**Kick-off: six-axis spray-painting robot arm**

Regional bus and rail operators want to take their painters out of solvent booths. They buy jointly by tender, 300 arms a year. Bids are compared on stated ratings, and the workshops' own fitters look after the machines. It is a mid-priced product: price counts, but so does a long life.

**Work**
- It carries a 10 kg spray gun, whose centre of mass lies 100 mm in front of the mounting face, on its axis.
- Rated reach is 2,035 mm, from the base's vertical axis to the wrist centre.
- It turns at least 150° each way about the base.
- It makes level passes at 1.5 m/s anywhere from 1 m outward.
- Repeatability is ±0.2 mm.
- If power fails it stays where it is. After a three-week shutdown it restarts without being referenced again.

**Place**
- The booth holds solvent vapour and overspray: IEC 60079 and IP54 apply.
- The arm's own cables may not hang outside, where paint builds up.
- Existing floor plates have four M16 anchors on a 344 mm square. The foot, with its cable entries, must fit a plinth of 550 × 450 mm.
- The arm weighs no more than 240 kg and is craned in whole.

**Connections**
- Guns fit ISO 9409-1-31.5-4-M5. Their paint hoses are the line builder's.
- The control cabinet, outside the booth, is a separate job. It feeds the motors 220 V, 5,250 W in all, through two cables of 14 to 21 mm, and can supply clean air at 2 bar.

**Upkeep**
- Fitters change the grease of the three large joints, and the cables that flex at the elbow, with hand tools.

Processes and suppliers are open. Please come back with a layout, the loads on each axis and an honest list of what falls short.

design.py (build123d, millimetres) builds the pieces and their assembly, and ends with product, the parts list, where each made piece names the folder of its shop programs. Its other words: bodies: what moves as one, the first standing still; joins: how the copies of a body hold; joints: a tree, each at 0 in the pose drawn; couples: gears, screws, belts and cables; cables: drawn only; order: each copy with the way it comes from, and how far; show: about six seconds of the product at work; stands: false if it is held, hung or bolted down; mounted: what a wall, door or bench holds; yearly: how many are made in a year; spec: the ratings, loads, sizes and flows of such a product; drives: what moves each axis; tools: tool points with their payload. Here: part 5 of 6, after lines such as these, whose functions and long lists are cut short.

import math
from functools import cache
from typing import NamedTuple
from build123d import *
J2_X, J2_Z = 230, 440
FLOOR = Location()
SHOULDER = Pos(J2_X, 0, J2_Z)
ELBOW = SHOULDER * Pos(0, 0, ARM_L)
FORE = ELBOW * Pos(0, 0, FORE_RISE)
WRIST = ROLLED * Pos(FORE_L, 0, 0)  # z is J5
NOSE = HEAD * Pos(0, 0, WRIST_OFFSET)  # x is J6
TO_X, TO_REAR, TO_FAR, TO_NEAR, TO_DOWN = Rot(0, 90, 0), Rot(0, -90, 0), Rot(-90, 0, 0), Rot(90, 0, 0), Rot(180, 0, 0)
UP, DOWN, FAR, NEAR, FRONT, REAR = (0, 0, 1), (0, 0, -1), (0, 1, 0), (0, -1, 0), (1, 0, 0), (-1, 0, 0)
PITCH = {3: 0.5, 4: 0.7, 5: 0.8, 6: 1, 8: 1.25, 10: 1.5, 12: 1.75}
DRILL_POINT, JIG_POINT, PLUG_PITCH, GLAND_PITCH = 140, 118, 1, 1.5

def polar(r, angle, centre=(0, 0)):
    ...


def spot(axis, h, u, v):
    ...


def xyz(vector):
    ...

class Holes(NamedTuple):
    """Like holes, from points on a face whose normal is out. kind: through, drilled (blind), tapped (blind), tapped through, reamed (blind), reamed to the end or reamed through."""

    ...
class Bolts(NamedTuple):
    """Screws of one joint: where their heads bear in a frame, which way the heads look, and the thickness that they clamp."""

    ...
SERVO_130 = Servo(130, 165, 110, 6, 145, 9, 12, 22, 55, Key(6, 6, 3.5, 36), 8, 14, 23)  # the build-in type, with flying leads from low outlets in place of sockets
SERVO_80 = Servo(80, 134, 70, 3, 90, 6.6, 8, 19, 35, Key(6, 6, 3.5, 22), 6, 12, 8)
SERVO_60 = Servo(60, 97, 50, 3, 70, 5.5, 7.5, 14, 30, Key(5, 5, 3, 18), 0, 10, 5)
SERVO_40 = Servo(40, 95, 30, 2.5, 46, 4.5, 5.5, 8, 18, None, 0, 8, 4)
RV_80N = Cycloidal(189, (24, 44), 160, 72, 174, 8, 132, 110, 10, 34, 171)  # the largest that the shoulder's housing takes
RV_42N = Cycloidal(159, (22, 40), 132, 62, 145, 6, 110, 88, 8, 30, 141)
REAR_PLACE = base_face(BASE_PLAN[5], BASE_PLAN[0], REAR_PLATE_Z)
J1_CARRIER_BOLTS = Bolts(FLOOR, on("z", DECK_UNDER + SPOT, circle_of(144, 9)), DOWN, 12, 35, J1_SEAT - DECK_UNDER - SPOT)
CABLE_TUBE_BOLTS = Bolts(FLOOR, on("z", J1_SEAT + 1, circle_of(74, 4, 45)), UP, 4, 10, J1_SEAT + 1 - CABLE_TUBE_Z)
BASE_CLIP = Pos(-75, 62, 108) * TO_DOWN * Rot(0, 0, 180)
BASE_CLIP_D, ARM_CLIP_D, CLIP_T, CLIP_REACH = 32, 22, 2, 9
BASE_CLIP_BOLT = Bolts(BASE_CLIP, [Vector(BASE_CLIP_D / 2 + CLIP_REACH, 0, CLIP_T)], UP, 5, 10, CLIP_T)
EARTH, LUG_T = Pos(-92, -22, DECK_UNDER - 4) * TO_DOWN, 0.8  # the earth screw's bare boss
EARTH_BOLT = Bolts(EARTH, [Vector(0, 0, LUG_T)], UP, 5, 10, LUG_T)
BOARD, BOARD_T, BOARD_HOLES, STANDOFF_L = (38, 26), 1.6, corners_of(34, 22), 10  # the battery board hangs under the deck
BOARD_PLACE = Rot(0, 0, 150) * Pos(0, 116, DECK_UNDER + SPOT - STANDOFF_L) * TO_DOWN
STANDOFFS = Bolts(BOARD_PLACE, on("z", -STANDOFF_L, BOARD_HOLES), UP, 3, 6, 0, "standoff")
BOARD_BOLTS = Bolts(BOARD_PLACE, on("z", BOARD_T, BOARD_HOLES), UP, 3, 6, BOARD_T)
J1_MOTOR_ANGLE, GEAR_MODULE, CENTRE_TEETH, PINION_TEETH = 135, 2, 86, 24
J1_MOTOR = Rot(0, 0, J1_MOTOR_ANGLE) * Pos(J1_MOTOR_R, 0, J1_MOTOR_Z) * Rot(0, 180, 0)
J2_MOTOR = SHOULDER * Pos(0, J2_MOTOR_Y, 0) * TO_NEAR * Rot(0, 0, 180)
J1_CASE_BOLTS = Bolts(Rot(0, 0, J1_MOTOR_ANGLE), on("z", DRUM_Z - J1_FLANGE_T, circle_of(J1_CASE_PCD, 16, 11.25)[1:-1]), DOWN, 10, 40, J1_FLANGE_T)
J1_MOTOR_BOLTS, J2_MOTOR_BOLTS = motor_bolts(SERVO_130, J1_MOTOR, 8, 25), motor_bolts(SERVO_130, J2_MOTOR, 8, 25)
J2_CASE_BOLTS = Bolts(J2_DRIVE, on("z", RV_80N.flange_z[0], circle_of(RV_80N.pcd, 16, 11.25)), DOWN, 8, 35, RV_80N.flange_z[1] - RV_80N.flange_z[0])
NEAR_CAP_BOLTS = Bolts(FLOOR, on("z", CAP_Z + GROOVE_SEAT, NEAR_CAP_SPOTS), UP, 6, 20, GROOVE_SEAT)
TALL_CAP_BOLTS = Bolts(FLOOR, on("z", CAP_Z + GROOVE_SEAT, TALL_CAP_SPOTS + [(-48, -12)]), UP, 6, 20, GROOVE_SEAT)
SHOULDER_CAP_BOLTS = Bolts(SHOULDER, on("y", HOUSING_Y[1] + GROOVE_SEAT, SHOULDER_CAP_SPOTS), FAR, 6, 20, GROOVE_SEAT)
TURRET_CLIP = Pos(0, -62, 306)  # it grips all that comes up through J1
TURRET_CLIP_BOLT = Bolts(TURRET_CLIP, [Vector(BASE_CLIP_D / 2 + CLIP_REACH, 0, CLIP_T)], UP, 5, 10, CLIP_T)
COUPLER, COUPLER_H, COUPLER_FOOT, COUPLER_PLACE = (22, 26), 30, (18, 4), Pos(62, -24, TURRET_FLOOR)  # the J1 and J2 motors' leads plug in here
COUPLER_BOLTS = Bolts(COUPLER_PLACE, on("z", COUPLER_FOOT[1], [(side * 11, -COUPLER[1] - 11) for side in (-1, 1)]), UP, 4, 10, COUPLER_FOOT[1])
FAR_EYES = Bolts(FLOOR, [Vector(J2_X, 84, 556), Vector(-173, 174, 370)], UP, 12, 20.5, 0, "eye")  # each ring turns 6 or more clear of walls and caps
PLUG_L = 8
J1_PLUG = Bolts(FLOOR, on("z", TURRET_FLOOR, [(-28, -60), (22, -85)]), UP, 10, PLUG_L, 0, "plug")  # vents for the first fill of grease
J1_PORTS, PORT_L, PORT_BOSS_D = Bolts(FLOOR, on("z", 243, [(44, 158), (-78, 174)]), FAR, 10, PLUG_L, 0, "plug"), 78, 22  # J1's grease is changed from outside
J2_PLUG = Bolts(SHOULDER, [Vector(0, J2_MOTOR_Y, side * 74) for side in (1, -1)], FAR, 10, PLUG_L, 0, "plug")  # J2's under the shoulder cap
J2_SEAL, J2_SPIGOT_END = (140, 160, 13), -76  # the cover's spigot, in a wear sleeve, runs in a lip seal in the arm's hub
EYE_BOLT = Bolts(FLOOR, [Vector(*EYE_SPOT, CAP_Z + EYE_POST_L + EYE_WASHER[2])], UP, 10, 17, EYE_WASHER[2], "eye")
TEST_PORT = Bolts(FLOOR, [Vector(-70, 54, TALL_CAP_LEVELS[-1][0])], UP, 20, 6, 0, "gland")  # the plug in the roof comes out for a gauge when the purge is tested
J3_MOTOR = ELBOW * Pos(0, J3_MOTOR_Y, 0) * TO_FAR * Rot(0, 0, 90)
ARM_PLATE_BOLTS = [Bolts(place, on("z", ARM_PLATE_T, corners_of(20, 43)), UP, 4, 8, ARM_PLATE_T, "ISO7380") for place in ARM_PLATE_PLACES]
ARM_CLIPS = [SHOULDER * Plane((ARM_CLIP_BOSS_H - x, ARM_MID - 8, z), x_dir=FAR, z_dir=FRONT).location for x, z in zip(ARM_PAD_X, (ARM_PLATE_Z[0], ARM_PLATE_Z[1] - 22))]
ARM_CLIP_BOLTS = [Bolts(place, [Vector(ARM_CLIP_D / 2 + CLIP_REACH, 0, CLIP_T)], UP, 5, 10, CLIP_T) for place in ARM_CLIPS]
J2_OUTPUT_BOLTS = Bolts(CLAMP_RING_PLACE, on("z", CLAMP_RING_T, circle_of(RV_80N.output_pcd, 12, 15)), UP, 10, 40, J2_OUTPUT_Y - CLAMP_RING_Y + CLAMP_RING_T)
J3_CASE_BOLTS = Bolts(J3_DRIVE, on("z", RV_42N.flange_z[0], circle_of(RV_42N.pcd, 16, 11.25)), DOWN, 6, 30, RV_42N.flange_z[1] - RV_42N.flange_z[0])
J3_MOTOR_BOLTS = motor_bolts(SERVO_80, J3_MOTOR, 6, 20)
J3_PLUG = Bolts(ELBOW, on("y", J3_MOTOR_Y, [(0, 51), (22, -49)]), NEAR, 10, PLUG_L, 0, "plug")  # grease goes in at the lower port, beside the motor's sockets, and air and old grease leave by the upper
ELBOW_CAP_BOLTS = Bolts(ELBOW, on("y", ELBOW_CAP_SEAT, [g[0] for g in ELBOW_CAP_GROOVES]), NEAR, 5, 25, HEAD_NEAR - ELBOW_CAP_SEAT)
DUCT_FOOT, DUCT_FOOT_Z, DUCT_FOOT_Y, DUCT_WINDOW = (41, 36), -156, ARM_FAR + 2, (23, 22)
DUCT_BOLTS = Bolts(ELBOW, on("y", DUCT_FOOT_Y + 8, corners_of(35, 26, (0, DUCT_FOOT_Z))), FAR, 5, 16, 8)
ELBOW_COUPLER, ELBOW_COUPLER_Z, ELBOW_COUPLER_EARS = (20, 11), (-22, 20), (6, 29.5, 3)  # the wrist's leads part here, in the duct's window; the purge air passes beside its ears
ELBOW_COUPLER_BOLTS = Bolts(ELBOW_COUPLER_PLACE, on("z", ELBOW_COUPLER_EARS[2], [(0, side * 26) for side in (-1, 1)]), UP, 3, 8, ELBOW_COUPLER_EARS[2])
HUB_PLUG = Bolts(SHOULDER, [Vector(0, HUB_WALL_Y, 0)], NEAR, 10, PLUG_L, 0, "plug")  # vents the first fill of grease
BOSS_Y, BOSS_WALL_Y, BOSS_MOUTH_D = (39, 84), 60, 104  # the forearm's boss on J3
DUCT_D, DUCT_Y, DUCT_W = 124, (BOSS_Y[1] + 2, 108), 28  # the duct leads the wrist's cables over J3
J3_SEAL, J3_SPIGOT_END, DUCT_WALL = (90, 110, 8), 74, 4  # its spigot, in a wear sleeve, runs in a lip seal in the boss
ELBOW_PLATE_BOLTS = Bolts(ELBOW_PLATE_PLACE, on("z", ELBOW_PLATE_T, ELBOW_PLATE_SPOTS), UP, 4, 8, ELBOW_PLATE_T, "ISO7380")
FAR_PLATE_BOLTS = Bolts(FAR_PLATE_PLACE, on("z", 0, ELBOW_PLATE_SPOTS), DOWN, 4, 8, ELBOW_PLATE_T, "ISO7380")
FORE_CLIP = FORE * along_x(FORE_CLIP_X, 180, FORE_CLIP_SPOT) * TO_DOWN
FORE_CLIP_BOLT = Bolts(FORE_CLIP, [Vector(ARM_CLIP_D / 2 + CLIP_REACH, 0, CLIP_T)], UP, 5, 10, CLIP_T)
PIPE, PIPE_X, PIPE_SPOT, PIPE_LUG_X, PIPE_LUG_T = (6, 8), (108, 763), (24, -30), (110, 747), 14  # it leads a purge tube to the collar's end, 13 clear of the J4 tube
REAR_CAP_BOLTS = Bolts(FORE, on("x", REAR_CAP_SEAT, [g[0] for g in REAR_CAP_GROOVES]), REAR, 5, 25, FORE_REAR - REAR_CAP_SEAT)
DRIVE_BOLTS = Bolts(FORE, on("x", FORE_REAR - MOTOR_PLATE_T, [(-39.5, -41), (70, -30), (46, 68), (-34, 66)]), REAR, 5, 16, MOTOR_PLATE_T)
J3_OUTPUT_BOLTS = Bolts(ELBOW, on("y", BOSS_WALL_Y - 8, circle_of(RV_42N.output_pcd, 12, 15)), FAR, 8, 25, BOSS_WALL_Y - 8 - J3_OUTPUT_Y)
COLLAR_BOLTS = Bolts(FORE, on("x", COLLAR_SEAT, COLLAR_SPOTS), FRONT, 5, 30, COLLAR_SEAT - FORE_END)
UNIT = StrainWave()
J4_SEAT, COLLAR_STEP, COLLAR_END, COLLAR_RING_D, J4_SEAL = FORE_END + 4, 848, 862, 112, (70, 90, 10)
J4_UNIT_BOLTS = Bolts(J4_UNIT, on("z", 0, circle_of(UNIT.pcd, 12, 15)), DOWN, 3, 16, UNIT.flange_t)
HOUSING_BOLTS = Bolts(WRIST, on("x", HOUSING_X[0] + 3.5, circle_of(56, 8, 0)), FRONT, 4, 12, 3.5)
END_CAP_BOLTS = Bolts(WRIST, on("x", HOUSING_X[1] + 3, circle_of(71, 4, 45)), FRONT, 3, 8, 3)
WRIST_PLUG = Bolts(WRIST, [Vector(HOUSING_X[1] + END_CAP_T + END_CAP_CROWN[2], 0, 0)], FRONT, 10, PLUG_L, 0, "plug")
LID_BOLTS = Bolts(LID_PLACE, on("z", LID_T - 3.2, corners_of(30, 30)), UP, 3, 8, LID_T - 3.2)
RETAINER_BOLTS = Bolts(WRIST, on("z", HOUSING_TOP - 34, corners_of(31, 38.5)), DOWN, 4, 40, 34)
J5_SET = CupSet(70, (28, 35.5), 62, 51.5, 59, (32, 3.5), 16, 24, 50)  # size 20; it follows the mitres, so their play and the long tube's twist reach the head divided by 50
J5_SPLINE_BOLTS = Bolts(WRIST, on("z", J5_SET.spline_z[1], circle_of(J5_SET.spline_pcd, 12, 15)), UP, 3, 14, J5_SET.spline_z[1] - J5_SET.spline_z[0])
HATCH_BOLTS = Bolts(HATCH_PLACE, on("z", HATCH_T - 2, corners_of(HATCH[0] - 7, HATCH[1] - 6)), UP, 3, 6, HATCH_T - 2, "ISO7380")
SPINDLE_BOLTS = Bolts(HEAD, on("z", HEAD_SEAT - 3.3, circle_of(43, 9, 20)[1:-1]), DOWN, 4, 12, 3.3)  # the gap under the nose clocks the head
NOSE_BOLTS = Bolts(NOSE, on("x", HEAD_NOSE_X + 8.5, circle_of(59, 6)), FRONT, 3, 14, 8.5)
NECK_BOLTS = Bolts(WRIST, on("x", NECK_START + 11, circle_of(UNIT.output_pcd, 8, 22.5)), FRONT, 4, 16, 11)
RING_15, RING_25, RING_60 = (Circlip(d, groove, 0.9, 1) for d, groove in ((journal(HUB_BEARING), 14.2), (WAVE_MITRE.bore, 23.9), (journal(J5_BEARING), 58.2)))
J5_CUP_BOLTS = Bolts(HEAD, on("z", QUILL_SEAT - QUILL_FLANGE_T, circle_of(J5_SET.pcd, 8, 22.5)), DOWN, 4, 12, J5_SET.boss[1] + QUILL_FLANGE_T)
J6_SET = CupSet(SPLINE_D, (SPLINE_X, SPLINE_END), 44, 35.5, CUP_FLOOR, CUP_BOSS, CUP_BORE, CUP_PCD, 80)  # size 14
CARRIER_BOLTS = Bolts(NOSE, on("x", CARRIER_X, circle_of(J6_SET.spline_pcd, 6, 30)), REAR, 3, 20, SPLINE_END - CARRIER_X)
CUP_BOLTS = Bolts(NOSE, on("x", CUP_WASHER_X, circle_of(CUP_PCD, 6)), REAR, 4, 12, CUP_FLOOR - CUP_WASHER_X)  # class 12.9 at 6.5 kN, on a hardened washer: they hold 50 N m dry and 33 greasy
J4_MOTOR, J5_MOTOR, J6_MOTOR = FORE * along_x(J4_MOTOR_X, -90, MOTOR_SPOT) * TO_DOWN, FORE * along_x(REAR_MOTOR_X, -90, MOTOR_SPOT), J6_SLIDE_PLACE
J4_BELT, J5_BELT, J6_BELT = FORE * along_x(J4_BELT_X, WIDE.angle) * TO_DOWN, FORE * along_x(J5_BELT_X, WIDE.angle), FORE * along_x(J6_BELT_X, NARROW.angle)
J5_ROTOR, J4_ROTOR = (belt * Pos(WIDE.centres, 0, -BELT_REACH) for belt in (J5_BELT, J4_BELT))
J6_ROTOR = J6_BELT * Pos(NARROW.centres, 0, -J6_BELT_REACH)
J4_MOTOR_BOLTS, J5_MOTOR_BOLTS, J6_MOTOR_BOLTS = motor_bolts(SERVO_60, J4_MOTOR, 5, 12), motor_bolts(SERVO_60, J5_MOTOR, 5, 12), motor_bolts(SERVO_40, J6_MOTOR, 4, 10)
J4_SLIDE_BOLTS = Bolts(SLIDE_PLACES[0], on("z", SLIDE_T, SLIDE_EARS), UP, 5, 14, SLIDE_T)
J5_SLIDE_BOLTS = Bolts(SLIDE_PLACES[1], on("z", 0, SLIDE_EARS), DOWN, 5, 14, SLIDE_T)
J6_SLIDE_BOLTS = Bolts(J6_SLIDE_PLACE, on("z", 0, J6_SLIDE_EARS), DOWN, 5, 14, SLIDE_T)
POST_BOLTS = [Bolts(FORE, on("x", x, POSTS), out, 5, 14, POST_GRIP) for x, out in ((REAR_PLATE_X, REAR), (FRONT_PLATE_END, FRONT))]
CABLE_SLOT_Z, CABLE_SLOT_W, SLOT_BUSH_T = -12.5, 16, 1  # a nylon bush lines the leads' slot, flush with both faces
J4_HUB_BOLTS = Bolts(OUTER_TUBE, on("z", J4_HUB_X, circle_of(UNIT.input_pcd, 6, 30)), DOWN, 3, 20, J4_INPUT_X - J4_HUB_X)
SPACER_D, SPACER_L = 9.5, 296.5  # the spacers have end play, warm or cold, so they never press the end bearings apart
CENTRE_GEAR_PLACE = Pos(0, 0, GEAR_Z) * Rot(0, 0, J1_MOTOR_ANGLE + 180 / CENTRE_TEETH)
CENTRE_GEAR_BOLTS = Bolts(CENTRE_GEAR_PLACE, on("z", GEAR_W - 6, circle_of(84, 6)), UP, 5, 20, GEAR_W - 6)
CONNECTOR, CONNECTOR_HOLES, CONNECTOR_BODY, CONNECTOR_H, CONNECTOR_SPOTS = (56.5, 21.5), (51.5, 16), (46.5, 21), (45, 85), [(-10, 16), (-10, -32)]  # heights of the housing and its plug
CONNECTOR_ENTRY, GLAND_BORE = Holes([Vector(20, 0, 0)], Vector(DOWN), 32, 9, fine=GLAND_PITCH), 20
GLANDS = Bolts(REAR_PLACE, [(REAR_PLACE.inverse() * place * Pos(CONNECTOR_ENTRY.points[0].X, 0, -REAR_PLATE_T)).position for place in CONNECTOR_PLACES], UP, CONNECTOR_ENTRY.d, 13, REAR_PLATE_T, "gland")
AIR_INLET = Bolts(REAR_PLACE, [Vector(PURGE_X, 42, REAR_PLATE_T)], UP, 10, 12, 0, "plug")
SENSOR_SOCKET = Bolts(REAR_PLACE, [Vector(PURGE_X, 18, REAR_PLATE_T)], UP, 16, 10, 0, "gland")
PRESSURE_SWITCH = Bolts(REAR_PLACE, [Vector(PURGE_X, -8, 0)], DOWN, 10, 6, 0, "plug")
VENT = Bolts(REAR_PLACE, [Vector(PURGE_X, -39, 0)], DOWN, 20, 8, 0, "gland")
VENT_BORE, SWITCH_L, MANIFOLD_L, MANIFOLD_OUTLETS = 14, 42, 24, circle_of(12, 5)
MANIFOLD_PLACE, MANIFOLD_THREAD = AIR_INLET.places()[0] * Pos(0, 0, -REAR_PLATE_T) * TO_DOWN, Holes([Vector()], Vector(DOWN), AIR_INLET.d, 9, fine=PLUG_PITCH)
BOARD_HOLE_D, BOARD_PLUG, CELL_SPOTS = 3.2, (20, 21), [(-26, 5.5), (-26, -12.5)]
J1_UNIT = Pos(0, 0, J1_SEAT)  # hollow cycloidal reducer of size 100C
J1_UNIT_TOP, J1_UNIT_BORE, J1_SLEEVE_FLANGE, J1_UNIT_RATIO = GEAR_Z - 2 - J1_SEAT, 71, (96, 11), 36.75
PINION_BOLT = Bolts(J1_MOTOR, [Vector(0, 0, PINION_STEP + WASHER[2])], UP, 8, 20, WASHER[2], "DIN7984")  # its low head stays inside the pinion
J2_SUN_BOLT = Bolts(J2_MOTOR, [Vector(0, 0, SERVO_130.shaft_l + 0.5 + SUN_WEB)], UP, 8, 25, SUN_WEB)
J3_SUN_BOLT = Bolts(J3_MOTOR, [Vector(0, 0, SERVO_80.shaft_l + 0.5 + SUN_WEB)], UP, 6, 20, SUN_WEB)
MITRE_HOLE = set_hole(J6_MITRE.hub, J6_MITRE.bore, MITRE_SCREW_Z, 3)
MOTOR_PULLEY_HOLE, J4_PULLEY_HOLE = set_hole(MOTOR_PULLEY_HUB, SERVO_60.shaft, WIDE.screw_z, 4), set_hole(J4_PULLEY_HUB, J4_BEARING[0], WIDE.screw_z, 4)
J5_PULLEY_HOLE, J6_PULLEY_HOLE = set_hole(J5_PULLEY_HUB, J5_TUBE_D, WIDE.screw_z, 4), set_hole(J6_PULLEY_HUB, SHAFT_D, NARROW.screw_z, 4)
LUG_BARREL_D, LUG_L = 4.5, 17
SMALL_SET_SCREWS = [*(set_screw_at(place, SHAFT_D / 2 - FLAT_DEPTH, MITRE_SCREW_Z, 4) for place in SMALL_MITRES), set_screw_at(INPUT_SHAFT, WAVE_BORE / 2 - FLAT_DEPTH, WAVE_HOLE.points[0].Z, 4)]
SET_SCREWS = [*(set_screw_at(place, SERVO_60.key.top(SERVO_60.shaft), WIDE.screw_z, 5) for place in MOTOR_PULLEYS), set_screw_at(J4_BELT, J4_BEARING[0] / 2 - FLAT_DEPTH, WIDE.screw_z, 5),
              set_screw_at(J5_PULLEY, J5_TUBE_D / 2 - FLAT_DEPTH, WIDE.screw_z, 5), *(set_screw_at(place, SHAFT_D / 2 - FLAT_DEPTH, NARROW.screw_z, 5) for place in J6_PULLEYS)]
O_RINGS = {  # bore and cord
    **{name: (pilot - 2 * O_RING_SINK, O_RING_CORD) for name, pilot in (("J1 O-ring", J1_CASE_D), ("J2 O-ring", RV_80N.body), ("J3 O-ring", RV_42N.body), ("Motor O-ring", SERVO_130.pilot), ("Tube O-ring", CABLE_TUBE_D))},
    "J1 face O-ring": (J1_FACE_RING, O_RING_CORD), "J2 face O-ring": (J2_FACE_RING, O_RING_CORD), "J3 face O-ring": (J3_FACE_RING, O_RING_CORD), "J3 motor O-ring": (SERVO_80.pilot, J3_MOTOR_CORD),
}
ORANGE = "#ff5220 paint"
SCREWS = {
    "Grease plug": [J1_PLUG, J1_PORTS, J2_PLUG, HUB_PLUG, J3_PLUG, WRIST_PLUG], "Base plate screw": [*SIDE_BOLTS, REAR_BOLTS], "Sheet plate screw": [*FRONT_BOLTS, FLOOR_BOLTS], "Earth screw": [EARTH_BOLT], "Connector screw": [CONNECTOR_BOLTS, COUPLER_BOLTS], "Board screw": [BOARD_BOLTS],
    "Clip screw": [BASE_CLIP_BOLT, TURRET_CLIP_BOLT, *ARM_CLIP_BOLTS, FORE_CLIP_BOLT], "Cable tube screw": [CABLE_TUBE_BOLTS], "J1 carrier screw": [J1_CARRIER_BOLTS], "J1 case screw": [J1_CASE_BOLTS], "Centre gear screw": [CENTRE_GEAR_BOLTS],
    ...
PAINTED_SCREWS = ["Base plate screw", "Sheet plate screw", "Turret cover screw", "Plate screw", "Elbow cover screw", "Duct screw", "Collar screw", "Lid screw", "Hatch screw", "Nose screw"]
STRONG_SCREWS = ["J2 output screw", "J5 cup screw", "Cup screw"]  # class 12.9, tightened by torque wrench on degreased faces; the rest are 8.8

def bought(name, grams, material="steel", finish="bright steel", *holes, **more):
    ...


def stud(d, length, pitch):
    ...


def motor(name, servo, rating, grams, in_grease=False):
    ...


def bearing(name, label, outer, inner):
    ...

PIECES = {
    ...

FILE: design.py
    **motor("Wrist motor", SERVO_60, "200 W, 0.64 N m, 3000 rpm (6000 at most), 220 V 1.6 A", (1050, 250, 80)),
    **motor("J6 motor", SERVO_40, "100 W, 0.32 N m, 3000 rpm (6000 at most), 220 V 1.1 A", (530, 110, 50)),
    "Motor pulley": bought("timing pulley HTD 3M, 40 teeth, 9 mm belt, no flanges, bore 14 with keyway", 35, "aluminium 6061", "aluminium", MOTOR_PULLEY_HOLE),
    "J4 pulley": bought("timing pulley HTD 3M, 60 teeth, 9 mm belt, bore 40", 59, "aluminium 6061", "aluminium", J4_PULLEY_HOLE),
    "J5 pulley": bought("timing pulley HTD 3M, 60 teeth, 9 mm belt, bore 20", 85, "aluminium 6061", "aluminium", J5_PULLEY_HOLE),
    "Belt": bought("timing belt round-tooth 3 mm, 9 wide, endless, 276 long, 92 teeth", 5.4, "rubber", "black rubber", flexible=True),
    "J6 pulley": bought("timing pulley HTD 3M, 20 teeth, 6 mm belt, bore 8", 7, "aluminium 6061", "aluminium", J6_PULLEY_HOLE),
    "J6 motor pulley": bought("timing pulley HTD 3M, 22 teeth, 6 mm belt, no flanges, bore 8", 8, "aluminium 6061", "aluminium", J6_PULLEY_HOLE),
    "J6 belt": bought("timing belt round-tooth 3 mm, 6 wide, endless, 114 long, 38 teeth", 1.5, "rubber", "black rubber", flexible=True),
    "Shaft sleeve": bought("steel spacer tube 8.1 x 9.5 x 2", 0.3),
    "Shaft spacer": bought(f"aluminium spacer tube 8.1 x 9.5, cut to {SPACER_L} within 0.1", 15.5, "aluminium 6061", "aluminium"),
    "J5 mitre gear": bought("mitre gear, module 1.5, 30 teeth, case hardened and ground, bore 20 with keyway", 80, "case-hardened steel", "ground steel"),
    "Wave mitre gear": bought("mitre gear, module 1.5, 30 teeth, case hardened and ground, bore 25 with keyway", 50, "case-hardened steel", "ground steel"),
    "J6 mitre gear": bought("mitre gear, module 1, 20 teeth, case hardened and ground, bore 8", 12, "case-hardened steel", "ground steel", MITRE_HOLE),
    **bearing("J4 tube bearing", "ball bearing 6808-2RS, 40 x 52 x 7", 19, 14),
    **bearing("J5 tube bearing", "ball bearing 6904-2RS, 20 x 37 x 9", 22, 15),
    **bearing("Middle bearing", "ball bearing 6804-2RS, 20 x 32 x 7", 11, 7),
    **bearing("J5 bearing", "crossed roller bearing 60 x 76 x 8, slim, 5.7 kN", 45, 45),
    **bearing("Hub bearing", "ball bearing 6702-ZZ, 15 x 21 x 4", 2, 1.5),
    **bearing("End bearing", "ball bearing 688-2RS, 8 x 16 x 5", 2.4, 1.5),
    **bearing("J6 bearing", "crossed roller bearing 25 x 41 x 8, sealed, 3.8 kN", 21, 22),
    **bearing("Shaft bearing", "ball bearing MR128-ZZ, 8 x 12 x 3.5", 0.6, 0.4),
    "Bush": bought("rubber bearing bush 12 x 14 x 5.5, NBR, 0.4 oversize", 0.3, "rubber NBR", "black rubber"),
    "Middle bush": bought("rubber bearing bush 32 x 34 x 9, NBR, 0.4 oversize", 1.2, "rubber NBR", "black rubber"),
    "J1 seal": bought("rotary shaft seal 60 x 80 x 8, type A, FKM", 35, "rubber FKM", "black rubber"),
    "J2 seal": bought("rotary shaft seal 140 x 160 x 13, type A, FKM", 110, "rubber FKM", "black rubber"),
    "J3 seal": bought("rotary shaft seal 90 x 110 x 8, type A, FKM", 50, "rubber FKM", "black rubber"),
    "J4 seal": bought("rotary shaft seal 70 x 90 x 10, type A, FKM", 45, "rubber FKM", "black rubber"),
    "J5 seal": bought("rotary shaft seal 70 x 78 x 5, slim type G, FKM", 9, "rubber FKM", "black rubber"),
    "J6 seal": bought("rotary shaft seal 40 x 47 x 4, slim type G, FKM", 3.5, "rubber FKM", "black rubber"),
    "Well seal": bought("axial lip seal 304 x 314 x 7, FKM", 42, "rubber FKM", "black rubber"),
    **{f"{axis} wear sleeve": bought(f"shaft wear sleeve for a {seal[0]} seal, wall 0.5, hardened stainless, plunge ground", grams, "stainless steel 420", "ground steel")
       for axis, seal, grams in (("J2", J2_SEAL, 27), ("J3", J3_SEAL, 11), ("J4", J4_SEAL, 11))},
    "Slot bush": bought("nylon edging strip 8 x 1, cut to 63", 1, "PA6", "black plastic"),
    "Tube guard": bought("nylon edge bush for a 52 bore", 6, "PA6", "black plastic"),
    **{name: {"bought": f"ORING {bore}x{cord}"} for name, (bore, cord) in O_RINGS.items()},
    "Key": bought("parallel key DIN 6885 3 x 3 x 10", 0.7, "steel C45"),
    "Circlip 20": bought("shaft circlip DIN 471 20 x 1.2, groove 19 x 1.3", 1.3, "spring steel", "blackened steel", flexible=True),
    "Circlip 25": bought("shaft circlip DIN 471 25 x 1.2, groove 23.9 x 1.3", 1.9, "spring steel", "blackened steel", flexible=True),
    "Snap ring": bought("spiral retaining ring (circlip) for bore 41, groove 42.5 x 1", 1.5, "spring steel", "blackened steel", flexible=True),
    "J5 snap ring": bought("snap ring (circlip without lugs) for bore 76, groove 78.5 x 1", 4.6, "spring steel", "blackened steel", flexible=True),
    **{f"Shaft ring {round(ring.shaft)}": bought(f"snap ring (circlip without lugs) for shaft {round(ring.shaft)}, groove {ring.groove} x 1", grams, "spring steel", "blackened steel", flexible=True)
       for ring, grams in ((RING_15, 0.5), (RING_25, 0.9), (RING_60, 2.5))},
    "Shim": bought("support washer DIN 988 20 x 26 x 2", 3.4),
    "Pinion washer": bought("shaft end washer 8.4 x 26 x 4, hardened to 40 HRC", 14.9, "steel C45", "blackened steel"),
    "Buffer": bought("polyurethane buffer sleeve for a 14 pin, 22 x 18, 90 Shore A", 5, "TPU", "black rubber"),
    "Drive pin": {"bought": "ISO2338 4x8"},
    **{name: {"bought": "ISO2338 4x12"} for name in ("Collar dowel", "Drive dowel", "Duct dowel")},
    "Pin sleeve": bought("aluminium precision tube 45 x 1.5, cut to 15", 8, "aluminium 6061", "aluminium"),
    "Output dowel": bought("hardened dowel pin ISO 8734, 8 m6 x 20", 7.8, "steel", "ground steel"),
    "Cup dowel": bought("hardened dowel pin ISO 8734, 3 m6 x 8", 0.4, "steel", "ground steel"),
    "Cover dowel": bought("pull-out dowel pin ISO 8735, 6 m6 x 20", 4, "steel", "ground steel"),
    "Set screw M3": {"bought": "ISO4026 M3x4"},
    "Set screw M4": {"bought": "ISO4026 M4x5"},
    "Standoff": bought("hexagon standoff M3 x 10, male-female, 5.5 across flats, brass", 2.2, "brass", "brass",
                       threads=[stud(3, STANDOFFS.length, PITCH[3]), *Holes([Vector(0, 0, STANDOFF_L)], Vector(UP), 3, 6).threads()]),
    "Connector": bought("heavy-duty connector 16B, surface housing with M32 floor entry and keyed 40-pole latching plug, 500 V 16 A", 480, "aluminium A380", "grey paint", CONNECTOR_ENTRY),
    "Cable gland": bought("cable gland M32x1.5, long thread with sealing ring, Ex eb, for cable 14 to 21, IP68", 110, "brass", "nickel", threads=[stud(GLANDS.d, GLANDS.length, GLAND_PITCH)]),
    "Air inlet": bought("push-in pneumatic fitting M10x1, 8 mm tube, straight, 10 bar", 16, "brass", "nickel", threads=[stud(10, AIR_INLET.length, PLUG_PITCH)]),
    "Air manifold": bought("push-in distributor, female M10x1 to five 4 mm tubes, 10 bar", 50, "brass", "nickel", MANIFOLD_THREAD),
    "Vent": bought("purge relief valve M20x1.5 with spark arrestor, bore 14, opens at 8 mbar; its flow contact, Ex ia 24 V, closes above 150 l/min", 95, "brass", "nickel", threads=[stud(VENT.d, VENT.length, GLAND_PITCH)]),
    "Pressure switch": bought("differential pressure switch M10x1, Ex ia 24 V, opens under 1 mbar", 60, "aluminium", "aluminium", threads=[stud(PRESSURE_SWITCH.d, PRESSURE_SWITCH.length, PLUG_PITCH)]),
    "Sensor socket": bought("M12 panel socket, keyed, 4 poles, M16x1.5, IP67", 22, "brass", "nickel", threads=[stud(SENSOR_SOCKET.d, SENSOR_SOCKET.length, GLAND_PITCH)]),
    "Test plug": bought("blanking plug M20x1.5, hexagon socket 10, IP68", 50, "brass", ORANGE, threads=[stud(TEST_PORT.d, TEST_PORT.length, GLAND_PITCH)]),
    "Lead connector": bought("modular surface connector with two keyed latching plugs, each 4 x 40 A and 8 screened signal poles, 400 V", 110, "PBT-GF30 V0", "dark grey plastic"),
    "Elbow connector": bought("modular panel connector with keyed latching plug, 18 x 5 A and 18 screened signal poles, 250 V, and two ways for 4 mm air tubes", 45, "PBT-GF30 V0", "dark grey plastic"),
    "Purge pipe": bought("aluminium tube 8 x 1, cut to 655", 39, "aluminium 6061", "aluminium"),
    "Earth lug": bought("crimp ring lug for an M5 earth screw, 2.5 mm2", 1.2, "copper", "tin"),
    "Battery cell": bought("lithium thionyl chloride cell AA, 3.6 V, in a holder for circuit boards", 23, "PBT-GF30", "dark grey plastic"),
    "Eye bolt": bought("eye bolt DIN580 M10, 230 kg, steel C15E", 100, "steel", ORANGE, threads=[stud(10, EYE_BOLT.length, PITCH[10])]),
    "Eye washer": bought("heavy washer DIN 7349 M10, 10.5 x 25 x 4", 12.7, "steel", ORANGE),
    "Far eye bolt": bought("eye bolt DIN580 M12, 340 kg, steel C15E", 180, "steel", ORANGE, threads=[stud(12, FAR_EYES.length, PITCH[12])]),
    "Large P-clip": bought("cushioned cable clamp, P type, 32 mm, M5", 14, "zinc steel", "zinc steel"),
    "P-clip": bought("cushioned cable clamp, P type, 22 mm, M5", 10, "zinc steel", "zinc steel"),
    **{name: {"bought": "{} M{}x{}".format(*joints[0].size) + " 12.9" * (name in STRONG_SCREWS), **({"finish": ORANGE} if name in PAINTED_SCREWS else {})} for name, joints in SCREWS.items()},
    "Grease plug": bought("screw plug DIN908 M10x1, steel, hexagon socket 5", 7.3, "mild steel S235", ORANGE, threads=[stud(10, PLUG_L, PLUG_PITCH)]),
    "Pinion screw": bought("low head socket screw DIN 7984 M8x20, class 8.8, with thread lock", 12, "steel", "blackened steel", threads=[stud(PINION_BOLT.d, PINION_BOLT.length, PITCH[PINION_BOLT.d])]),
}


def copies(name, *numbers):
    return [f"{name}-{n}" for n in numbers]


def each(*items):
    """The copies that these stand for: a copy's name, a list of them, or a joint's screws."""
    names = []
    for item in items:
        if isinstance(item, Bolts):
            name, joints = next((name, joints) for name, joints in SCREWS.items() if any(item is j for j in joints))
            first = sum(len(j.points) for j in joints[:[j is item for j in joints].index(True)])
            names += copies(name, *range(first + 1, first + len(item.points) + 1))
        else:
            names += [item] if isinstance(item, str) else item
    return names


# ---------------------------------------------------------------- bodies, joints and drives
BODIES = {
    "base": ["Base-1"],
    "turret": each("Turret-1", "Cable cover-1", "Motor cap-1", "Shoulder cap-1", "J1 reducer case-1", "J2 reducer case-1", copies("Main motor", 1, 2), copies("Main motor encoder", 1, 2), "J1 seal-1", "J1 O-ring-1", "J2 O-ring-1",
                   copies("Motor O-ring", 1, 2), copies("Stop pin", 1, 2), copies("Buffer", 1, 2), "Eye bolt-1", "Eye post-1", "Eye washer-1", "Test plug-1", copies("Far eye bolt", 1, 2), "Large P-clip-2", "Lead connector-1", "J2 wear sleeve-1", copies("Cover dowel", 1, 2),
                   J1_PLUG, J1_PORTS, J2_PLUG, TURRET_CLIP_BOLT, COUPLER_BOLTS, J1_CASE_BOLTS, J1_MOTOR_BOLTS, J2_MOTOR_BOLTS, NEAR_CAP_BOLTS, TALL_CAP_BOLTS, SHOULDER_CAP_BOLTS, J2_CASE_BOLTS),
    "upper arm": each("Upper arm-1", copies("Arm plate", 1, 2), "Elbow cap-1", "Elbow duct-1", "J2 reducer output-1", "J3 reducer case-1", "J3 motor-1", "J3 motor encoder-1", "J3 O-ring-1", "Buffer-3", copies("P-clip", 2, 3),
                      "Clamp ring-1", "Output dowel-1", "Elbow connector-1", ELBOW_COUPLER_BOLTS, "Elbow stop pin-1", "J3 wear sleeve-1", copies("Duct dowel", 1, 2), "J2 seal-1", "J2 face O-ring-1", "J3 motor O-ring-1", copies("Arm gasket", 1, 2),
                      HUB_PLUG, J3_PLUG, *ARM_CLIP_BOLTS, J2_OUTPUT_BOLTS, J3_CASE_BOLTS, J3_MOTOR_BOLTS, *ARM_PLATE_BOLTS, ELBOW_CAP_BOLTS, DUCT_BOLTS),
    "forearm": each("Forearm-1", copies("Elbow plate", 1, 2), "Rear cap-1", "Motor plate-1", "Bearing plate-1", copies("Drive post", 1, 2, 3), copies("Motor slide", 1, 2), "J6 slide-1", "Collar-1", "J3 reducer output-1",
                    "Strain wave housing-1", copies("Wrist motor", 1, 2), copies("Wrist motor encoder", 1, 2), "J6 motor-1", "J6 motor encoder-1", copies("Belt", 1, 2), "J6 belt-1", "J4 tube bearing outer-1", "J4 seal-1",
                    copies("Collar dowel", 1, 2), copies("Drive dowel", 1, 2), "J3 seal-1", "J3 face O-ring-1", copies("Elbow gasket", 1, 2), "P-clip-1", FORE_CLIP_BOLT, J3_OUTPUT_BOLTS, ELBOW_PLATE_BOLTS, FAR_PLATE_BOLTS,
                    "Belt guard-1", "Slot bush-1", "Purge pipe-1", "Output dowel-2", REAR_CAP_BOLTS, DRIVE_BOLTS, *POST_BOLTS, J4_SLIDE_BOLTS, J5_SLIDE_BOLTS, J6_SLIDE_BOLTS, J4_MOTOR_BOLTS, J5_MOTOR_BOLTS, J6_MOTOR_BOLTS, J4_UNIT_BOLTS, COLLAR_BOLTS),
    "wrist": each("Wrist housing-1", "Neck-1", "End cap-1", "Wrist lid-1", "Bearing retainer-1", "Strain wave output-1", "J5 tube bearing outer-1", "J5 bearing outer-1", "J5 circular spline-1", "J5 snap ring-1", "J5 seal-1",
                  "J4 wear sleeve-1", WRIST_PLUG, NECK_BOLTS, HOUSING_BOLTS, RETAINER_BOLTS, J5_SPLINE_BOLTS, END_CAP_BOLTS, LID_BOLTS),
    "head": each("Wrist head-1", "Spindle-1", "Quill-1", "J5 flexspline-1", "Hatch-1", "Input carrier-1", "Nose-1", "Circular spline-1", "J5 bearing inner-1", "J6 bearing outer-1", copies("Shaft bearing outer", 3, 4, 5, 6),
                 copies("Hub bearing inner", 1, 2), "Shaft ring 15-1", "Shaft ring 60-1", "Snap ring-1", "J6 seal-1", copies("Cup dowel", 1, 2), SPINDLE_BOLTS, J5_CUP_BOLTS, HATCH_BOLTS, NOSE_BOLTS, CARRIER_BOLTS),
    "flange": each("Tool flange-1", "Cup washer-1", "Flexspline-1", "J6 bearing inner-1", "Circlip 25-1", CUP_BOLTS),
    "J1 input": each("Centre gear-1", "J1 reducer sleeve-1", CENTRE_GEAR_BOLTS),
    "J1 rotor": each("Main motor rotor-1", "Pinion-1", "Pinion washer-1", PINION_BOLT),
    "J2 rotor": each("Main motor rotor-2", "J2 reducer sun gear-1", J2_SUN_BOLT),
    "J3 rotor": each("J3 motor rotor-1", "J3 reducer sun gear-1", J3_SUN_BOLT),
    "J4 tube": each("J4 tube-1", "J4 hub-1", "Strain wave input-1", "J4 pulley-1", "J4 tube bearing inner-1", copies("J5 tube bearing outer", 2, 3), copies("Drive pin", 1, 2), "Set screw M4-3", J4_HUB_BOLTS,
                    "Pin sleeve-1", "Middle bearing outer-1", "Middle bush-1"),
    "J4 rotor": each("Wrist motor rotor-1", "Motor pulley-1", "Set screw M4-1"),
    "J5 tube": each("J5 tube-1", "J5 pulley-1", "J5 mitre gear-1", copies("J5 tube bearing inner", 1, 2, 3), copies("End bearing outer", 1, 2), copies("Shaft bearing outer", 1, 2), copies("Bush", 1, 2), "Key-1",
                    "Middle bearing inner-1", copies("Circlip 20", 1, 2, 3), "Shim-1", "Set screw M4-4"),
    "J5 input": each("Wave hub-1", "J5 wave generator-1", "Wave mitre gear-1", "Key-2", "Shaft ring 25-1", copies("Hub bearing outer", 1, 2)),
    "J5 rotor": each("Wrist motor rotor-2", "Motor pulley-2", "Set screw M4-2"),
    "J6 input": each("Input shaft-1", "Wave generator-1", "J6 mitre gear-4", copies("Shaft bearing inner", 5, 6), copies("Set screw M3", 4, 5)),
    "cross shaft": each("Cross shaft-1", copies("J6 mitre gear", 2, 3), copies("Shaft bearing inner", 3, 4), copies("Set screw M3", 2, 3)),

    "J6 shaft": each("J6 shaft-1", "J6 pulley-1", "Shaft sleeve-1", copies("Shaft spacer", 1, 2, 3), "J6 mitre gear-1", copies("End bearing inner", 1, 2), copies("Shaft bearing inner", 1, 2), "Set screw M3-1", "Set screw M4-6"),
    "J6 rotor": each("J6 motor rotor-1", "J6 motor pulley-1", "Set screw M4-5"),
}
PRESSED = [  # seals and bushes are 0.3 oversize in rubber or nylon and the dowels m6 in H7; these are drawn at their fitted size
    ("J1 seal-1", "Turret-1"), ("J2 seal-1", "Upper arm-1"), ("J3 seal-1", "Forearm-1"), ("J4 seal-1", "Collar-1"), ("J5 seal-1", "Bearing retainer-1"), ("J6 seal-1", "Nose-1"), ("Well seal-1", "Base-1"),
    ("J2 wear sleeve-1", "Cable cover-1"), ("J3 wear sleeve-1", "Elbow duct-1"), ("J4 wear sleeve-1", "Neck-1"), ("Elbow stop pin-1", "Upper arm-1"), ("Buffer-3", "Elbow stop pin-1"),
    ("Middle bush-1", "J4 tube-1"), ("Middle bearing outer-1", "Middle bush-1"), ("Output dowel-1", "J2 reducer output-1"), ("Output dowel-2", "J3 reducer output-1"),
    *((f"{name}-{n}", seat) for n in (1, 2) for name, seat in (
        ("Bush", "J5 tube-1"), ("Shaft bearing outer", f"Bush-{n}"), ("Tube guard", "Cable tube-1"), ("Drive pin", "J4 hub-1"), ("Collar dowel", "Forearm-1"), ("Drive dowel", "Forearm-1"),
        ("Cup dowel", "Spindle-1"), ("Duct dowel", "Upper arm-1"), ("Cover dowel", "Turret-1"), ("Stop pin", "Turret-1"), ("Buffer", f"Stop pin-{n}")))]
BONDED = [  # each bearing ring stands on a shoulder, in retaining compound, as a press would take the play out of such thin bearings; the gaskets stick by their backs, and the cells' holders are soldered
    ("J4 tube bearing outer-1", "Bearing plate-1"), ("J4 tube bearing inner-1", "J4 tube-1"), ("J5 tube bearing outer-1", "Wrist housing-1"), *((f"J5 tube bearing outer-{n}", "J4 tube-1") for n in (2, 3)),
    ("J5 bearing outer-1", "Bearing retainer-1"), ("J5 bearing inner-1", "Spindle-1"), ("J6 bearing outer-1", "Nose-1"), ("J6 bearing inner-1", "Tool flange-1"),
    ("Pin sleeve-1", "J4 tube-1"), ("Purge pipe-1", "Forearm-1"), ("Belt guard-1", "Bearing plate-1"), ("Slot bush-1", "Motor plate-1"), *((f"Battery cell-{n}", "Battery board-1") for n in (1, 2)),
    *((f"{ring}-{n}", seat) for n in (1, 2) for ring, seat in (("End bearing outer", "J5 tube-1"), ("Hub bearing outer", "Wave hub-1"), ("Hub bearing inner", "Quill-1"))),
    *((f"Shaft bearing outer-{n}", "Quill-1") for n in (3, 4)), *((f"Shaft bearing {ring}-{n}", seat) for n in (5, 6) for ring, seat in (("outer", "Input carrier-1"), ("inner", "Input shaft-1"))),
    *((foam, "Base-1") for foam in ("Floor gasket-1", "Side gasket-1", "Side gasket-2", "Connector gasket-1")), ("Arm gasket-1", "Upper arm-1"), ("Arm gasket-2", "Upper arm-1"), ("Elbow gasket-1", "Forearm-1"), ("Elbow gasket-2", "Forearm-1")]
PUSHED = [  # push fits on ground h6 shafting, between gears, sleeves and circlips, with no interference
    *((f"J5 tube bearing inner-{n}", "J5 tube-1") for n in (1, 2, 3)), ("Middle bearing inner-1", "J5 tube-1"), *((f"Shaft bearing inner-{n}", "Cross shaft-1") for n in (3, 4))]
# Every screw, plug and fitting goes in with medium thread locker, which also seals the through threads and the seats of the wear sleeves
# The cast caps, the duct, the front plate, the eye's washer and the flanges and lids of the wrist lie on a bead of liquid gasket
JOINS = [[*pair, "press"] for pair in PRESSED + PUSHED] + [[*pair, "glue"] for pair in BONDED]


def way(place, direction):
    return xyz((place * Pos(direction)).position - place.position)


def hinge(name, parent, body, place, axis, limits=None):
    return {"name": name, "type": "hinge", "on": parent, "moves": body, "at": xyz(place.position), "axis": way(place, axis), **({"range": list(limits)} if limits else {})}


JOINTS = [
    hinge("J1", "base", "turret", J1_UNIT, UP, (-170, 170)),
    hinge("J2", "turret", "upper arm", SHOULDER, FAR, (-60, 140)),
    hinge("J3", "upper arm", "forearm", ELBOW, FAR, (-95, 80)),
    hinge("J4", "forearm", "wrist", WRIST, FRONT, (-360, 360)),
    hinge("J5", "wrist", "head", WRIST, UP, (-360, 360)),
    hinge("J6", "head", "flange", NOSE, FRONT, (-360, 360)),
    *(hinge(body, parent, body, place, axis) for body, parent, place, axis in [
        ("J1 input", "turret", CENTRE_GEAR_PLACE, UP), ("J1 rotor", "turret", J1_MOTOR, DOWN), ("J2 rotor", "turret", J2_MOTOR, DOWN), ("J3 rotor", "upper arm", J3_MOTOR, UP),
        ("J4 tube", "forearm", J4_BELT, DOWN), ("J4 rotor", "forearm", J4_ROTOR, DOWN), ("J5 tube", "wrist", WRIST, FRONT), ("J5 input", "wrist", WRIST, UP), ("J5 rotor", "forearm", J5_ROTOR, UP),
        ("J6 input", "head", NOSE, FRONT), ("cross shaft", "head", WRIST, UP), ("J6 shaft", "wrist", WRIST, FRONT), ("J6 rotor", "forearm", J6_ROTOR, UP)]),
]
# Each wrist reducer sits at its joint, so J4 moves J5 by only a fiftieth, and each of them J6 by an eightieth, which the controller takes out.
# With all three at top speed the motors turn 5400, 5500 and 5600 rpm. Each couple gives one axis's share
COUPLES = [
    {"follows": "J1 input", "drive": "J1", "ratio": -J1_UNIT_RATIO, "between": ["J1 reducer sleeve-1", "J1 reducer carrier-1"], "unit": True},
    {"follows": "J1 rotor", "drive": "J1 input", "ratio": -CENTRE_TEETH / PINION_TEETH, "between": ["Pinion-1", "Centre gear-1"]},
    {"follows": "J2 rotor", "drive": "J2", "ratio": RV_80N.ratio, "between": ["J2 reducer sun gear-1", "J2 reducer output-1"], "unit": True},
    {"follows": "J3 rotor", "drive": "J3", "ratio": RV_42N.ratio, "between": ["J3 reducer sun gear-1", "J3 reducer output-1"], "unit": True},
    {"follows": "J4 tube", "drive": "J4", "ratio": -UNIT.ratio, "between": ["Strain wave input-1", "Strain wave output-1"], "unit": True},
    {"follows": "J4 rotor", "drive": "J4 tube", "between": ["Motor pulley-1", "J4 pulley-1"], "belt": "Belt-1"},
    {"follows": "J5 input", "drive": "J5", "ratio": -J5_SET.ratio, "between": ["J5 wave generator-1", "J5 flexspline-1"], "unit": True},
    {"follows": "J5 tube", "drive": "J5 input", "ratio": 1, "between": ["J5 mitre gear-1", "Wave mitre gear-1"]},
    {"follows": "J5 rotor", "drive": "J5 tube", "between": ["Motor pulley-2", "J5 pulley-1"], "belt": "Belt-2"},
    {"follows": "J6 input", "drive": "J6", "ratio": -J6_SET.ratio, "between": ["Wave generator-1", "Flexspline-1"], "unit": True},
    {"follows": "cross shaft", "drive": "J6 input", "ratio": 1, "between": copies("J6 mitre gear", 3, 4)},
    {"follows": "J6 shaft", "drive": "cross shaft", "ratio": 1, "between": copies("J6 mitre gear", 1, 2)},
    {"follows": "J6 rotor", "drive": "J6 shaft", "between": ["J6 motor pulley-1", "J6 pulley-1"], "belt": "J6 belt-1"},
]
# J1 to J3: motor torque x ratio x 0.8, or the reducer's limit. J4 to J6: the reducers' ratings, which are under what their motors give.
# A 10 kg gun with its centre 100 mm off the flange asks 22 N m of J4 and 18 N m of J5.
DRIVES = [
    {"joint": "J1", "by": ["Main motor-1", "Main motor rotor-1"], "rated": 670, "peak": 2000, "speed": 150, "brake": True},
    {"joint": "J2", "by": ["Main motor-2", "Main motor rotor-2"], "rated": 784, "peak": 1960, "speed": 130, "brake": True},
    {"joint": "J3", "by": ["J3 motor-1", "J3 motor rotor-1"], "rated": 270, "peak": 810, "speed": 170, "brake": True},
    {"joint": "J4", "by": ["Wrist motor-1", "Wrist motor rotor-1"], "rated": 25, "peak": 56, "speed": 430, "brake": True},
    {"joint": "J5", "by": ["Wrist motor-2", "Wrist motor rotor-2"], "rated": 25, "peak": 56, "speed": 430, "brake": True, "with": "J4"},
    {"joint": "J6", "by": ["J6 motor-1", "J6 motor rotor-1"], "rated": 7.8, "peak": 23, "speed": 450, "brake": True, "with": "J5"},
]


# ---------------------------------------------------------------- harness
def lead(d, finish, corners):
    """A cable along corners of (body, point, bend radius)."""
    points, through = [Vector(c[1]) for c in corners], []
    ways = [(b - a).normalized() for a, b in zip(points, points[1:])]
    for (body, _, r), p, a, b in zip(corners, points, ways[:1] + ways, ways + ways[-1:]):
        leg = r * math.tan(math.radians(a.get_angle(b) / 2))
        for end, heading in ((p - a * leg, a), (p + b * leg, b)):
            if not through or (end - Vector(through[-1][1])).length > 3:
                through.append([body, xyz(end), xyz(heading)])
    return {"d": d, "finish": finish, "through": through}


def beside(corners, offset):
    """The corners of one cable in a bundle, which starts offset from the bundle's centre line."""
    points, moved = [Vector(c[1]) for c in corners], []
    ways = [(b - a).normalized() for a, b in zip(points, points[1:])]
    for (body, _, r), p, a, b in zip(corners, points, ways[:1] + ways, ways + ways[-1:]):
        mitre = (a + b).normalized()
        moved.append((body, p + offset - a * (offset.dot(mitre) / a.dot(mitre)), r and r - offset.dot((b - a * a.dot(b)).normalized())))
        offset = offset - (a + b) * (offset.dot(b) / (1 + a.dot(b)))
    return moved


def loop_centre(clip, d):
    return (clip * Pos(0, 0, d / 2 + CLIP_T + 0.2)).position


def run(body, origin, *corners):
    """Corners of (x, y, z, bend radius) from an origin, on one body."""
    return [(body, origin.position + Vector(c[:3]), c[3]) for c in corners]


BASE_LOOP, TURRET_LOOP = (loop_centre(clip, BASE_CLIP_D) for clip in (BASE_CLIP, TURRET_CLIP))
LOW_LOOP, HIGH_LOOP, FORE_LOOP = (loop_centre(clip, ARM_CLIP_D) for clip in (*ARM_CLIPS, FORE_CLIP))
SLACK_Z, TRUNK_X, DUCT_LINE, DUCT_MID = 55, -5, (-132, 408), DUCT_Y[1] - 11
# From the turret's clamp down through J1 and once round the base to its clamp: a metre of free length, so that J1 twists it 170 degrees a metre.
J1_WAY = [("turret", TURRET_LOOP, 0), ("turret", (0, 0, TURRET_LOOP.Z), 48),
          *run("base", FLOOR, *((x, y, SLACK_Z, 50) for x, y in ((0, 0), (0, -125), (135, -125), (135, 125))), (BASE_LOOP.X, 125, BASE_LOOP.Z, 50)), ("base", BASE_LOOP, 0)]
TRUNK = [*run("turret", FLOOR, (TRUNK_X, TURRET_LOOP.Y, TURRET_LOOP.Z, 0), (TRUNK_X, -110, TURRET_LOOP.Z, 36), (TRUNK_X, -110, DUCT_LINE[1], 36), (50, *DUCT_LINE, 60), (112, *DUCT_LINE, 60), (J2_X, -122, J2_Z, 34)),
         ("upper arm", (J2_X, LOW_LOOP.Y, J2_Z), 34), ("upper arm", LOW_LOOP - Vector(0, 0, 50), 150), ("upper arm", LOW_LOOP + Vector(0, 0, 50), 600),
         ("upper arm", HIGH_LOOP - Vector(0, 0, 50), 600), ("upper arm", HIGH_LOOP + Vector(0, 0, 36), 0)]
# Up the duct and across J3 in a slack bow round its axis, to the forearm's clamp.
J3_WAY = [*run("upper arm", ELBOW, (0, DUCT_MID, DUCT_FOOT_Z, 0), (0, DUCT_MID, -48, 28), (-22, DUCT_MID - 1, -18, 28)),
          *run("forearm", ELBOW, (-16, BOSS_WALL_Y + 7, 20, 28), (FORE_LOOP.X - J2_X, BOSS_WALL_Y + 7, 38, 28)), ("forearm", FORE_LOOP, 0)]
POWER, SIGNAL, AIR = "orange rubber", "green rubber", "clear"
TURRET_LINES = [(9, 9.6, 4.7), (5, 4.5, 11.5), (4, -0.5, 13.3), (9, 9.6, -4.7), (5, 4.5, -11.5), (4, -0.5, -13.3)]  # power, encoder and air of J1 and J2: diameter, and x and z in the turret's clamp
TRUNK_LINES = [(7, 0, 0), *((d, *polar((ARM_CLIP_D - 0.2 - d) / 2, a)) for d, a in ((5, 0), (4, 30), (6, 65), (5, 104), (6, 143), (5, 182), (6, 221), (5, 260), (4, 295), (4, 328)))]  # J3's three, the wrist's six and the forearm's two tubes
J3_LINES = [(6.8, -2.6), (1.3, -2.6), (3.5, 2.6), (-3.7, -2.6), (-7.5, 2.6), (-2, 2.6), (-8.2, -2.6), (8.5, 2.6)]  # the last eight of those lie flat in the duct: across it, and along J3


def trunk_way(k):
    """Line k of the trunk, from the base's clamp to the upper arm's last."""
    offset = Vector(TRUNK_LINES[k][1], 0, TRUNK_LINES[k][2])
    return beside(J1_WAY, offset + Vector(TRUNK_X, 0, 0))[:0:-1] + beside(TRUNK, offset)[1:]


def turret_way(k, end):
    """Line k of the J1 and J2 motors, from the base's clamp through the turret's and round toward end."""
    offset = spot("y", 0, *TURRET_LINES[k][1:])
    return beside(J1_WAY, offset)[:0:-1] + [("turret", TURRET_LOOP + offset - Vector(0, 40, 0), 28), ("turret", (end.X, TURRET_LOOP.Y - 40, end.Z), 28)]


def to_j1(start, end):
    return run("turret", FLOOR, (start.X, 36, start.Z, 28), (start.X - 4, 36, 344, 28), (end.X, end.Y, 344, 28))


def to_j2(start, end):
    return run("turret", FLOOR, (start.X, 78, start.Z, 30), (start.X - 8, 80, 412, 28), (start.X + 14, 133, end.Z, 28), (end.X, 133, end.Z, 28))


def to_j3(end):
    return run("upper arm", FLOOR, (end.X, -92, ELBOW.position.Z - 112, 24), (end.X, -92, end.Z, 22))


def to_j4(end):
    return run("forearm", FORE, (64, FORE_LOOP.Y - 4, CABLE_SLOT_Z, 19), (88, end.Y, end.Z - FORE.position.Z, 30))


def to_rear(y, rise, last, end):
    return run("forearm", FORE, (-8, y, CABLE_SLOT_Z + rise, 19), (-52, y, CABLE_SLOT_Z + rise, 19), (last, end.Y, end.Z - FORE.position.Z, 19))


def from_base(d, finish, start, corners, end):
    """A line that leaves its contact along the z of start, and turns into the base's clamp."""
    (_, clamp, _), *onward = corners
    corners = [("base", start.position, 0), ("base", (start * Pos(0, 0, 18)).position, 0), ("base", (clamp.X, start.position.Y, clamp.Z), 0), *onward, (corners[-1][0], end, 0)]
    return lead(d, finish, [(body, p, r or 3 * d + 3) for body, p, r in corners])


def to_forearm(k, finish, start, tail, end, rise=CABLE_SLOT_Z):
    """Line k in its two lengths: the trunk's, to the plug at the elbow, and a short one from the socket there, over J3 and through the forearm's clamp up to rise."""
    d, (across, out) = TRUNK_LINES[k][0], J3_LINES[k - 3]
    flat = beside([(body, (p.X, 0, p.Z), r) for body, p, r in J3_WAY], Vector(across, 0, 0))
    (_, foot, _), *bow, (_, top, _) = [(body, p + Vector(0, corner[1].Y + out, 0), r) for (body, p, r), corner in zip(flat, J3_WAY)]
    turn, plug, socket, bend = (Vector(foot.X, y, foot.Z - out) for y in (2, *(DUCT_FOOT_Y + z for z in ELBOW_COUPLER_Z), foot.Y))
    short = [("upper arm", socket, 0), ("upper arm", bend, 24 + out), *bow, ("forearm", (top.X, top.Y, FORE.position.Z + rise), 3 * d + 1), *tail, ("forearm", end, 0)]
    return [from_base(d, finish, start, trunk_way(k) + [("upper arm", turn, 0)], plug), lead(d, finish, short)]


def contact(connector, x):
    u, v = CONNECTOR_SPOTS[connector]
    return REAR_PLACE * Pos(u + x, v, -CONNECTOR_H[1]) * TO_DOWN


def motor_leads():
    """Each motor has a lead for power and brake from the upper connector, and one for its encoder from the lower."""
    motors = [(J1_MOTOR, SERVO_130), (J2_MOTOR, SERVO_130), (J3_MOTOR, SERVO_80), (J4_MOTOR, SERVO_60), (J5_MOTOR, SERVO_60), (J6_MOTOR, SERVO_40)]
    ends = [(place * Pos(servo.outlet(encoder))).position for place, servo in motors for encoder in (0, 1)]
    starts = [contact(encoder, 32 - 9 * axis) for axis in range(6) for encoder in (0, 1)]
    cables = []
    for n, (line, x, onward) in enumerate(((0, -15, to_j1), (1, -6, to_j1), (3, 7, to_j2), (4, 16, to_j2))):
        socket, plug = ((COUPLER_PLACE * Pos(x, side * COUPLER[1], COUPLER_H / 2)).position for side in (-1, 1))
        d, finish = TURRET_LINES[line][0], (POWER, SIGNAL)[n % 2]
        cables += [from_base(d, finish, starts[n], turret_way(line, socket), socket), lead(d, finish, [("turret", plug, 0), *onward(plug, ends[n]), ("turret", ends[n], 0)])]
    cables += [from_base(TRUNK_LINES[line][0], finish, starts[4 + line], trunk_way(line) + to_j3(ends[4 + line]), ends[4 + line]) for line, finish in enumerate((POWER, SIGNAL))]
    tails = [to_j4(ends[6]), to_j4(ends[7]), to_rear(64.5, 2.5, -76, ends[8]), to_rear(58.5, 3.5, -90, ends[9]), to_rear(52.5, 0, -72, ends[10]), to_rear(57.5, -3, -92, ends[11])]
    return cables + [cable for n, tail in enumerate(tails, 6) for cable in to_forearm(n - 3, (POWER, SIGNAL)[n % 2], starts[n], tail, ends[n])]


# Under the motor, shoulder, elbow and rear caps, and at the collar's end of the forearm, whence the air comes back past the J4 motor
AIR_ENDS = [Vector(-42, 10, 450), SHOULDER.position + Vector(-73, 262, 19), ELBOW.position + Vector(-18, -165, -48), FORE.position + Vector(-120, 60, -22), FORE.position + Vector(PIPE_X[1] + 4, *PIPE_SPOT)]


def purge_tubes():
    starts, over = [MANIFOLD_PLACE * Pos(*at, MANIFOLD_L) for at in MANIFOLD_OUTLETS], [(COUPLER_PLACE * Pos(x, 0, COUPLER_H + 4)).position for x in (-4, 24)]
    ways = [turret_way(2, over[0]) + run("turret", FLOOR, (over[0].X, -10, over[0].Z, 20), (30, 14, 336, 20), (AIR_ENDS[0].X, AIR_ENDS[0].Y, 336, 20)), turret_way(5, over[1]) + to_j2(over[1], AIR_ENDS[1]),
            trunk_way(2) + run("upper arm", ELBOW, (-12, -56, -138, 16), (-12, -92, -112, 16)) + to_j3(AIR_ENDS[2])[1:]]
    to_pipe = run("forearm", FORE, (58, 64, -24, 14), (92, *PIPE_SPOT, 14))
    return [*(from_base(4, AIR, start, corners, end) for start, corners, end in zip(starts, ways, AIR_ENDS)),
            *to_forearm(9, AIR, starts[3], to_rear(63, -3.5, -90, AIR_ENDS[3]), AIR_ENDS[3]), *to_forearm(10, AIR, starts[4], to_pipe, AIR_ENDS[4], -24)]


def base_leads():
    """Earth, the encoders' back-up, and a pair from each of the two purge switches."""
    socket = SENSOR_SOCKET.places()[0] * Pos(0, 0, -SENSOR_SOCKET.length) * TO_DOWN
    leads = [(3.6, "yellow plastic", EARTH * Pos(-LUG_L, 0, LUG_BARREL_D / 2) * TO_REAR, 12, contact(0, 41), 14), (3, "black rubber", BOARD_PLACE * Pos(*BOARD_PLUG, BOARD_T), 45, contact(1, -38), 30),
             *((3, "blue plastic", switch.places()[0] * Pos(9, 0, SWITCH_L), 14, socket * Pos(side * 2, 0, 0), SWITCH_L + 9) for switch, side in ((PRESSURE_SWITCH, 1), (VENT, -1)))]
    return [lead(d, finish, [("base", (place * Pos(0, 0, out)).position, 3 * d + 2) for place, out in ((a, 0), (a, reach), (b, back), (b, 0))]) for d, finish, a, reach, b, back in leads]


# ---------------------------------------------------------------- order of assembly
def put(*items, side=None, travel=60, place=FLOOR):
    return {"put": each(*items), **({"from": way(place, side), "travel": travel} if side else {})}


def drive_in(bolts, travel=30):
    return put(bolts, side=bolts.out, travel=bolts.length + travel, place=bolts.frame)


def group(name, *steps):
    return {"group": name, "steps": list(steps)}


def looped_on(belt):
    # An endless belt is hung slack over the free end of its shaft's pulley; the motor comes after it, and is drawn outward on its slide
    return {"put": [belt], "in_place": "wound"}


def set_screw(size, n):
    return put(f"Set screw M{size}-{n}", side=UP, travel=12, place=(SMALL_SET_SCREWS if size == 3 else SET_SCREWS)[n - 1])


def whole_motor(name, n=1):
    return put(f"{name}-{n}", f"{name} rotor-{n}", f"{name} encoder-{n}")


def rings(name, n=1):
    return [f"{name} outer-{n}", f"{name} inner-{n}"]


def motor_on_slide(name, motor, slide, pulley, screw, bolts, slide_bolts):
    """Built aside, then put in with its pulley through the plate's window and into the belt."""
    return [group(name, motor, put(slide, side=UP, place=bolts.frame), drive_in(bolts, 100), put(pulley, side=UP, place=bolts.frame), set_screw(4, screw)), put(f"@{name}", side=DOWN, place=bolts.frame), drive_in(slide_bolts, 100)]


MAIN_AXES = [
    put("Base-1"), put(copies("Standoff", 1, 2, 3, 4), side=DOWN, travel=150), group("battery board", put("Battery board-1"), put(copies("Battery cell", 1, 2), side=DOWN)), put("@battery board", side=DOWN, travel=140), drive_in(BOARD_BOLTS, 130), put("Large P-clip-1", side=DOWN, travel=120), drive_in(BASE_CLIP_BOLT, 120),
    put("Earth lug-1", side=DOWN, travel=140), drive_in(EARTH_BOLT, 130),
    group("cable tube", put("Cable tube-1"), put("Tube O-ring-1", side=DOWN), put("Tube guard-1", side=UP), put("Tube guard-2", side=DOWN)),
    put("@cable tube", side=UP, travel=100), drive_in(CABLE_TUBE_BOLTS, 130), put("Well seal-1", side=UP),
    group("turret", put("Turret-1"), put("J1 seal-1", side=DOWN),
          group("J1 reducer", put("J1 reducer carrier-1", "J1 reducer case-1", "J1 reducer sleeve-1"), put("J1 O-ring-1", side=UP), put("J1 face O-ring-1", side=DOWN), put("Centre gear-1", side=UP), drive_in(CENTRE_GEAR_BOLTS)),
          put("@J1 reducer", side=DOWN), drive_in(J1_CASE_BOLTS, 60), put("Stop pin-1", side=DOWN, travel=110), put("Buffer-1", side=DOWN, travel=90)),
    put("@turret", side=UP, travel=140), drive_in(J1_CARRIER_BOLTS, 130), drive_in(J1_PLUG, 130), drive_in(J1_PORTS), put(copies("Far eye bolt", 1, 2), side=UP),
    {"put": ["Lead connector-1"], "path": [[0, 0, 42], [-42, -52, 0], [0, 0, 100]]}, drive_in(COUPLER_BOLTS, 130), put("Large P-clip-2", side=UP, travel=90), drive_in(TURRET_CLIP_BOLT, 90),
    group("J1 motor", whole_motor("Main motor", 1), put("Motor O-ring-1", side=DOWN, travel=70), put("Pinion-1", side=DOWN), put("Pinion washer-1", side=DOWN), drive_in(PINION_BOLT)),
    put("@J1 motor", side=UP, travel=200), drive_in(J1_MOTOR_BOLTS, 170),
    group("J2 reducer", put("J2 reducer case-1", "J2 reducer output-1"), put("J2 O-ring-1", side=FAR), put("J2 face O-ring-1", "Output dowel-1", side=NEAR)), put("@J2 reducer", side=NEAR, travel=320), drive_in(J2_CASE_BOLTS, 240),
    group("J2 motor", whole_motor("Main motor", 2), put("Motor O-ring-2", side=NEAR, travel=70), put("J2 reducer sun gear-1", side=NEAR), drive_in(J2_SUN_BOLT)),
    drive_in(J2_PLUG, 100), put("@J2 motor", side=FAR, travel=170), drive_in(J2_MOTOR_BOLTS, 170), put("Stop pin-2", side=NEAR, travel=270), put("Buffer-2", side=NEAR, travel=250),
    put("Upper arm-1", side=NEAR, travel=250), put("Clamp ring-1", side=NEAR, travel=210), drive_in(J2_OUTPUT_BOLTS, 200), drive_in(HUB_PLUG, 200), put("J2 seal-1", side=NEAR, travel=130),
    # The trunk is laid up through J1, through the loose cable cover and up the arm. Its clamps are shut round it: the turret's before the cover goes on, the arm's through their windows
    group("cable cover", put("Cable cover-1"), put("J2 wear sleeve-1", side=FAR)), put("@cable cover", side=NEAR, travel=200), put(copies("Cover dowel", 1, 2), side=UP, travel=90), drive_in(NEAR_CAP_BOLTS, 70),
    put(copies("P-clip", 2, 3), side=FRONT, travel=150), *(drive_in(bolts, 150) for bolts in ARM_CLIP_BOLTS),
    group("J3 reducer", put("J3 reducer case-1", "J3 reducer output-1"), put("J3 O-ring-1", side=NEAR), put("J3 face O-ring-1", "Output dowel-2", side=FAR)), put("@J3 reducer", side=FAR, travel=80), drive_in(J3_CASE_BOLTS),
    group("J3 motor", whole_motor("J3 motor"), put("J3 motor O-ring-1", side=FAR), put("J3 reducer sun gear-1", side=FAR), drive_in(J3_SUN_BOLT)),
    drive_in(J3_PLUG, 60), put("@J3 motor", side=NEAR, travel=110), drive_in(J3_MOTOR_BOLTS, 140), put("Elbow stop pin-1", side=FAR), put("Buffer-3", side=FAR), put(copies("Duct dowel", 1, 2), side=FAR),
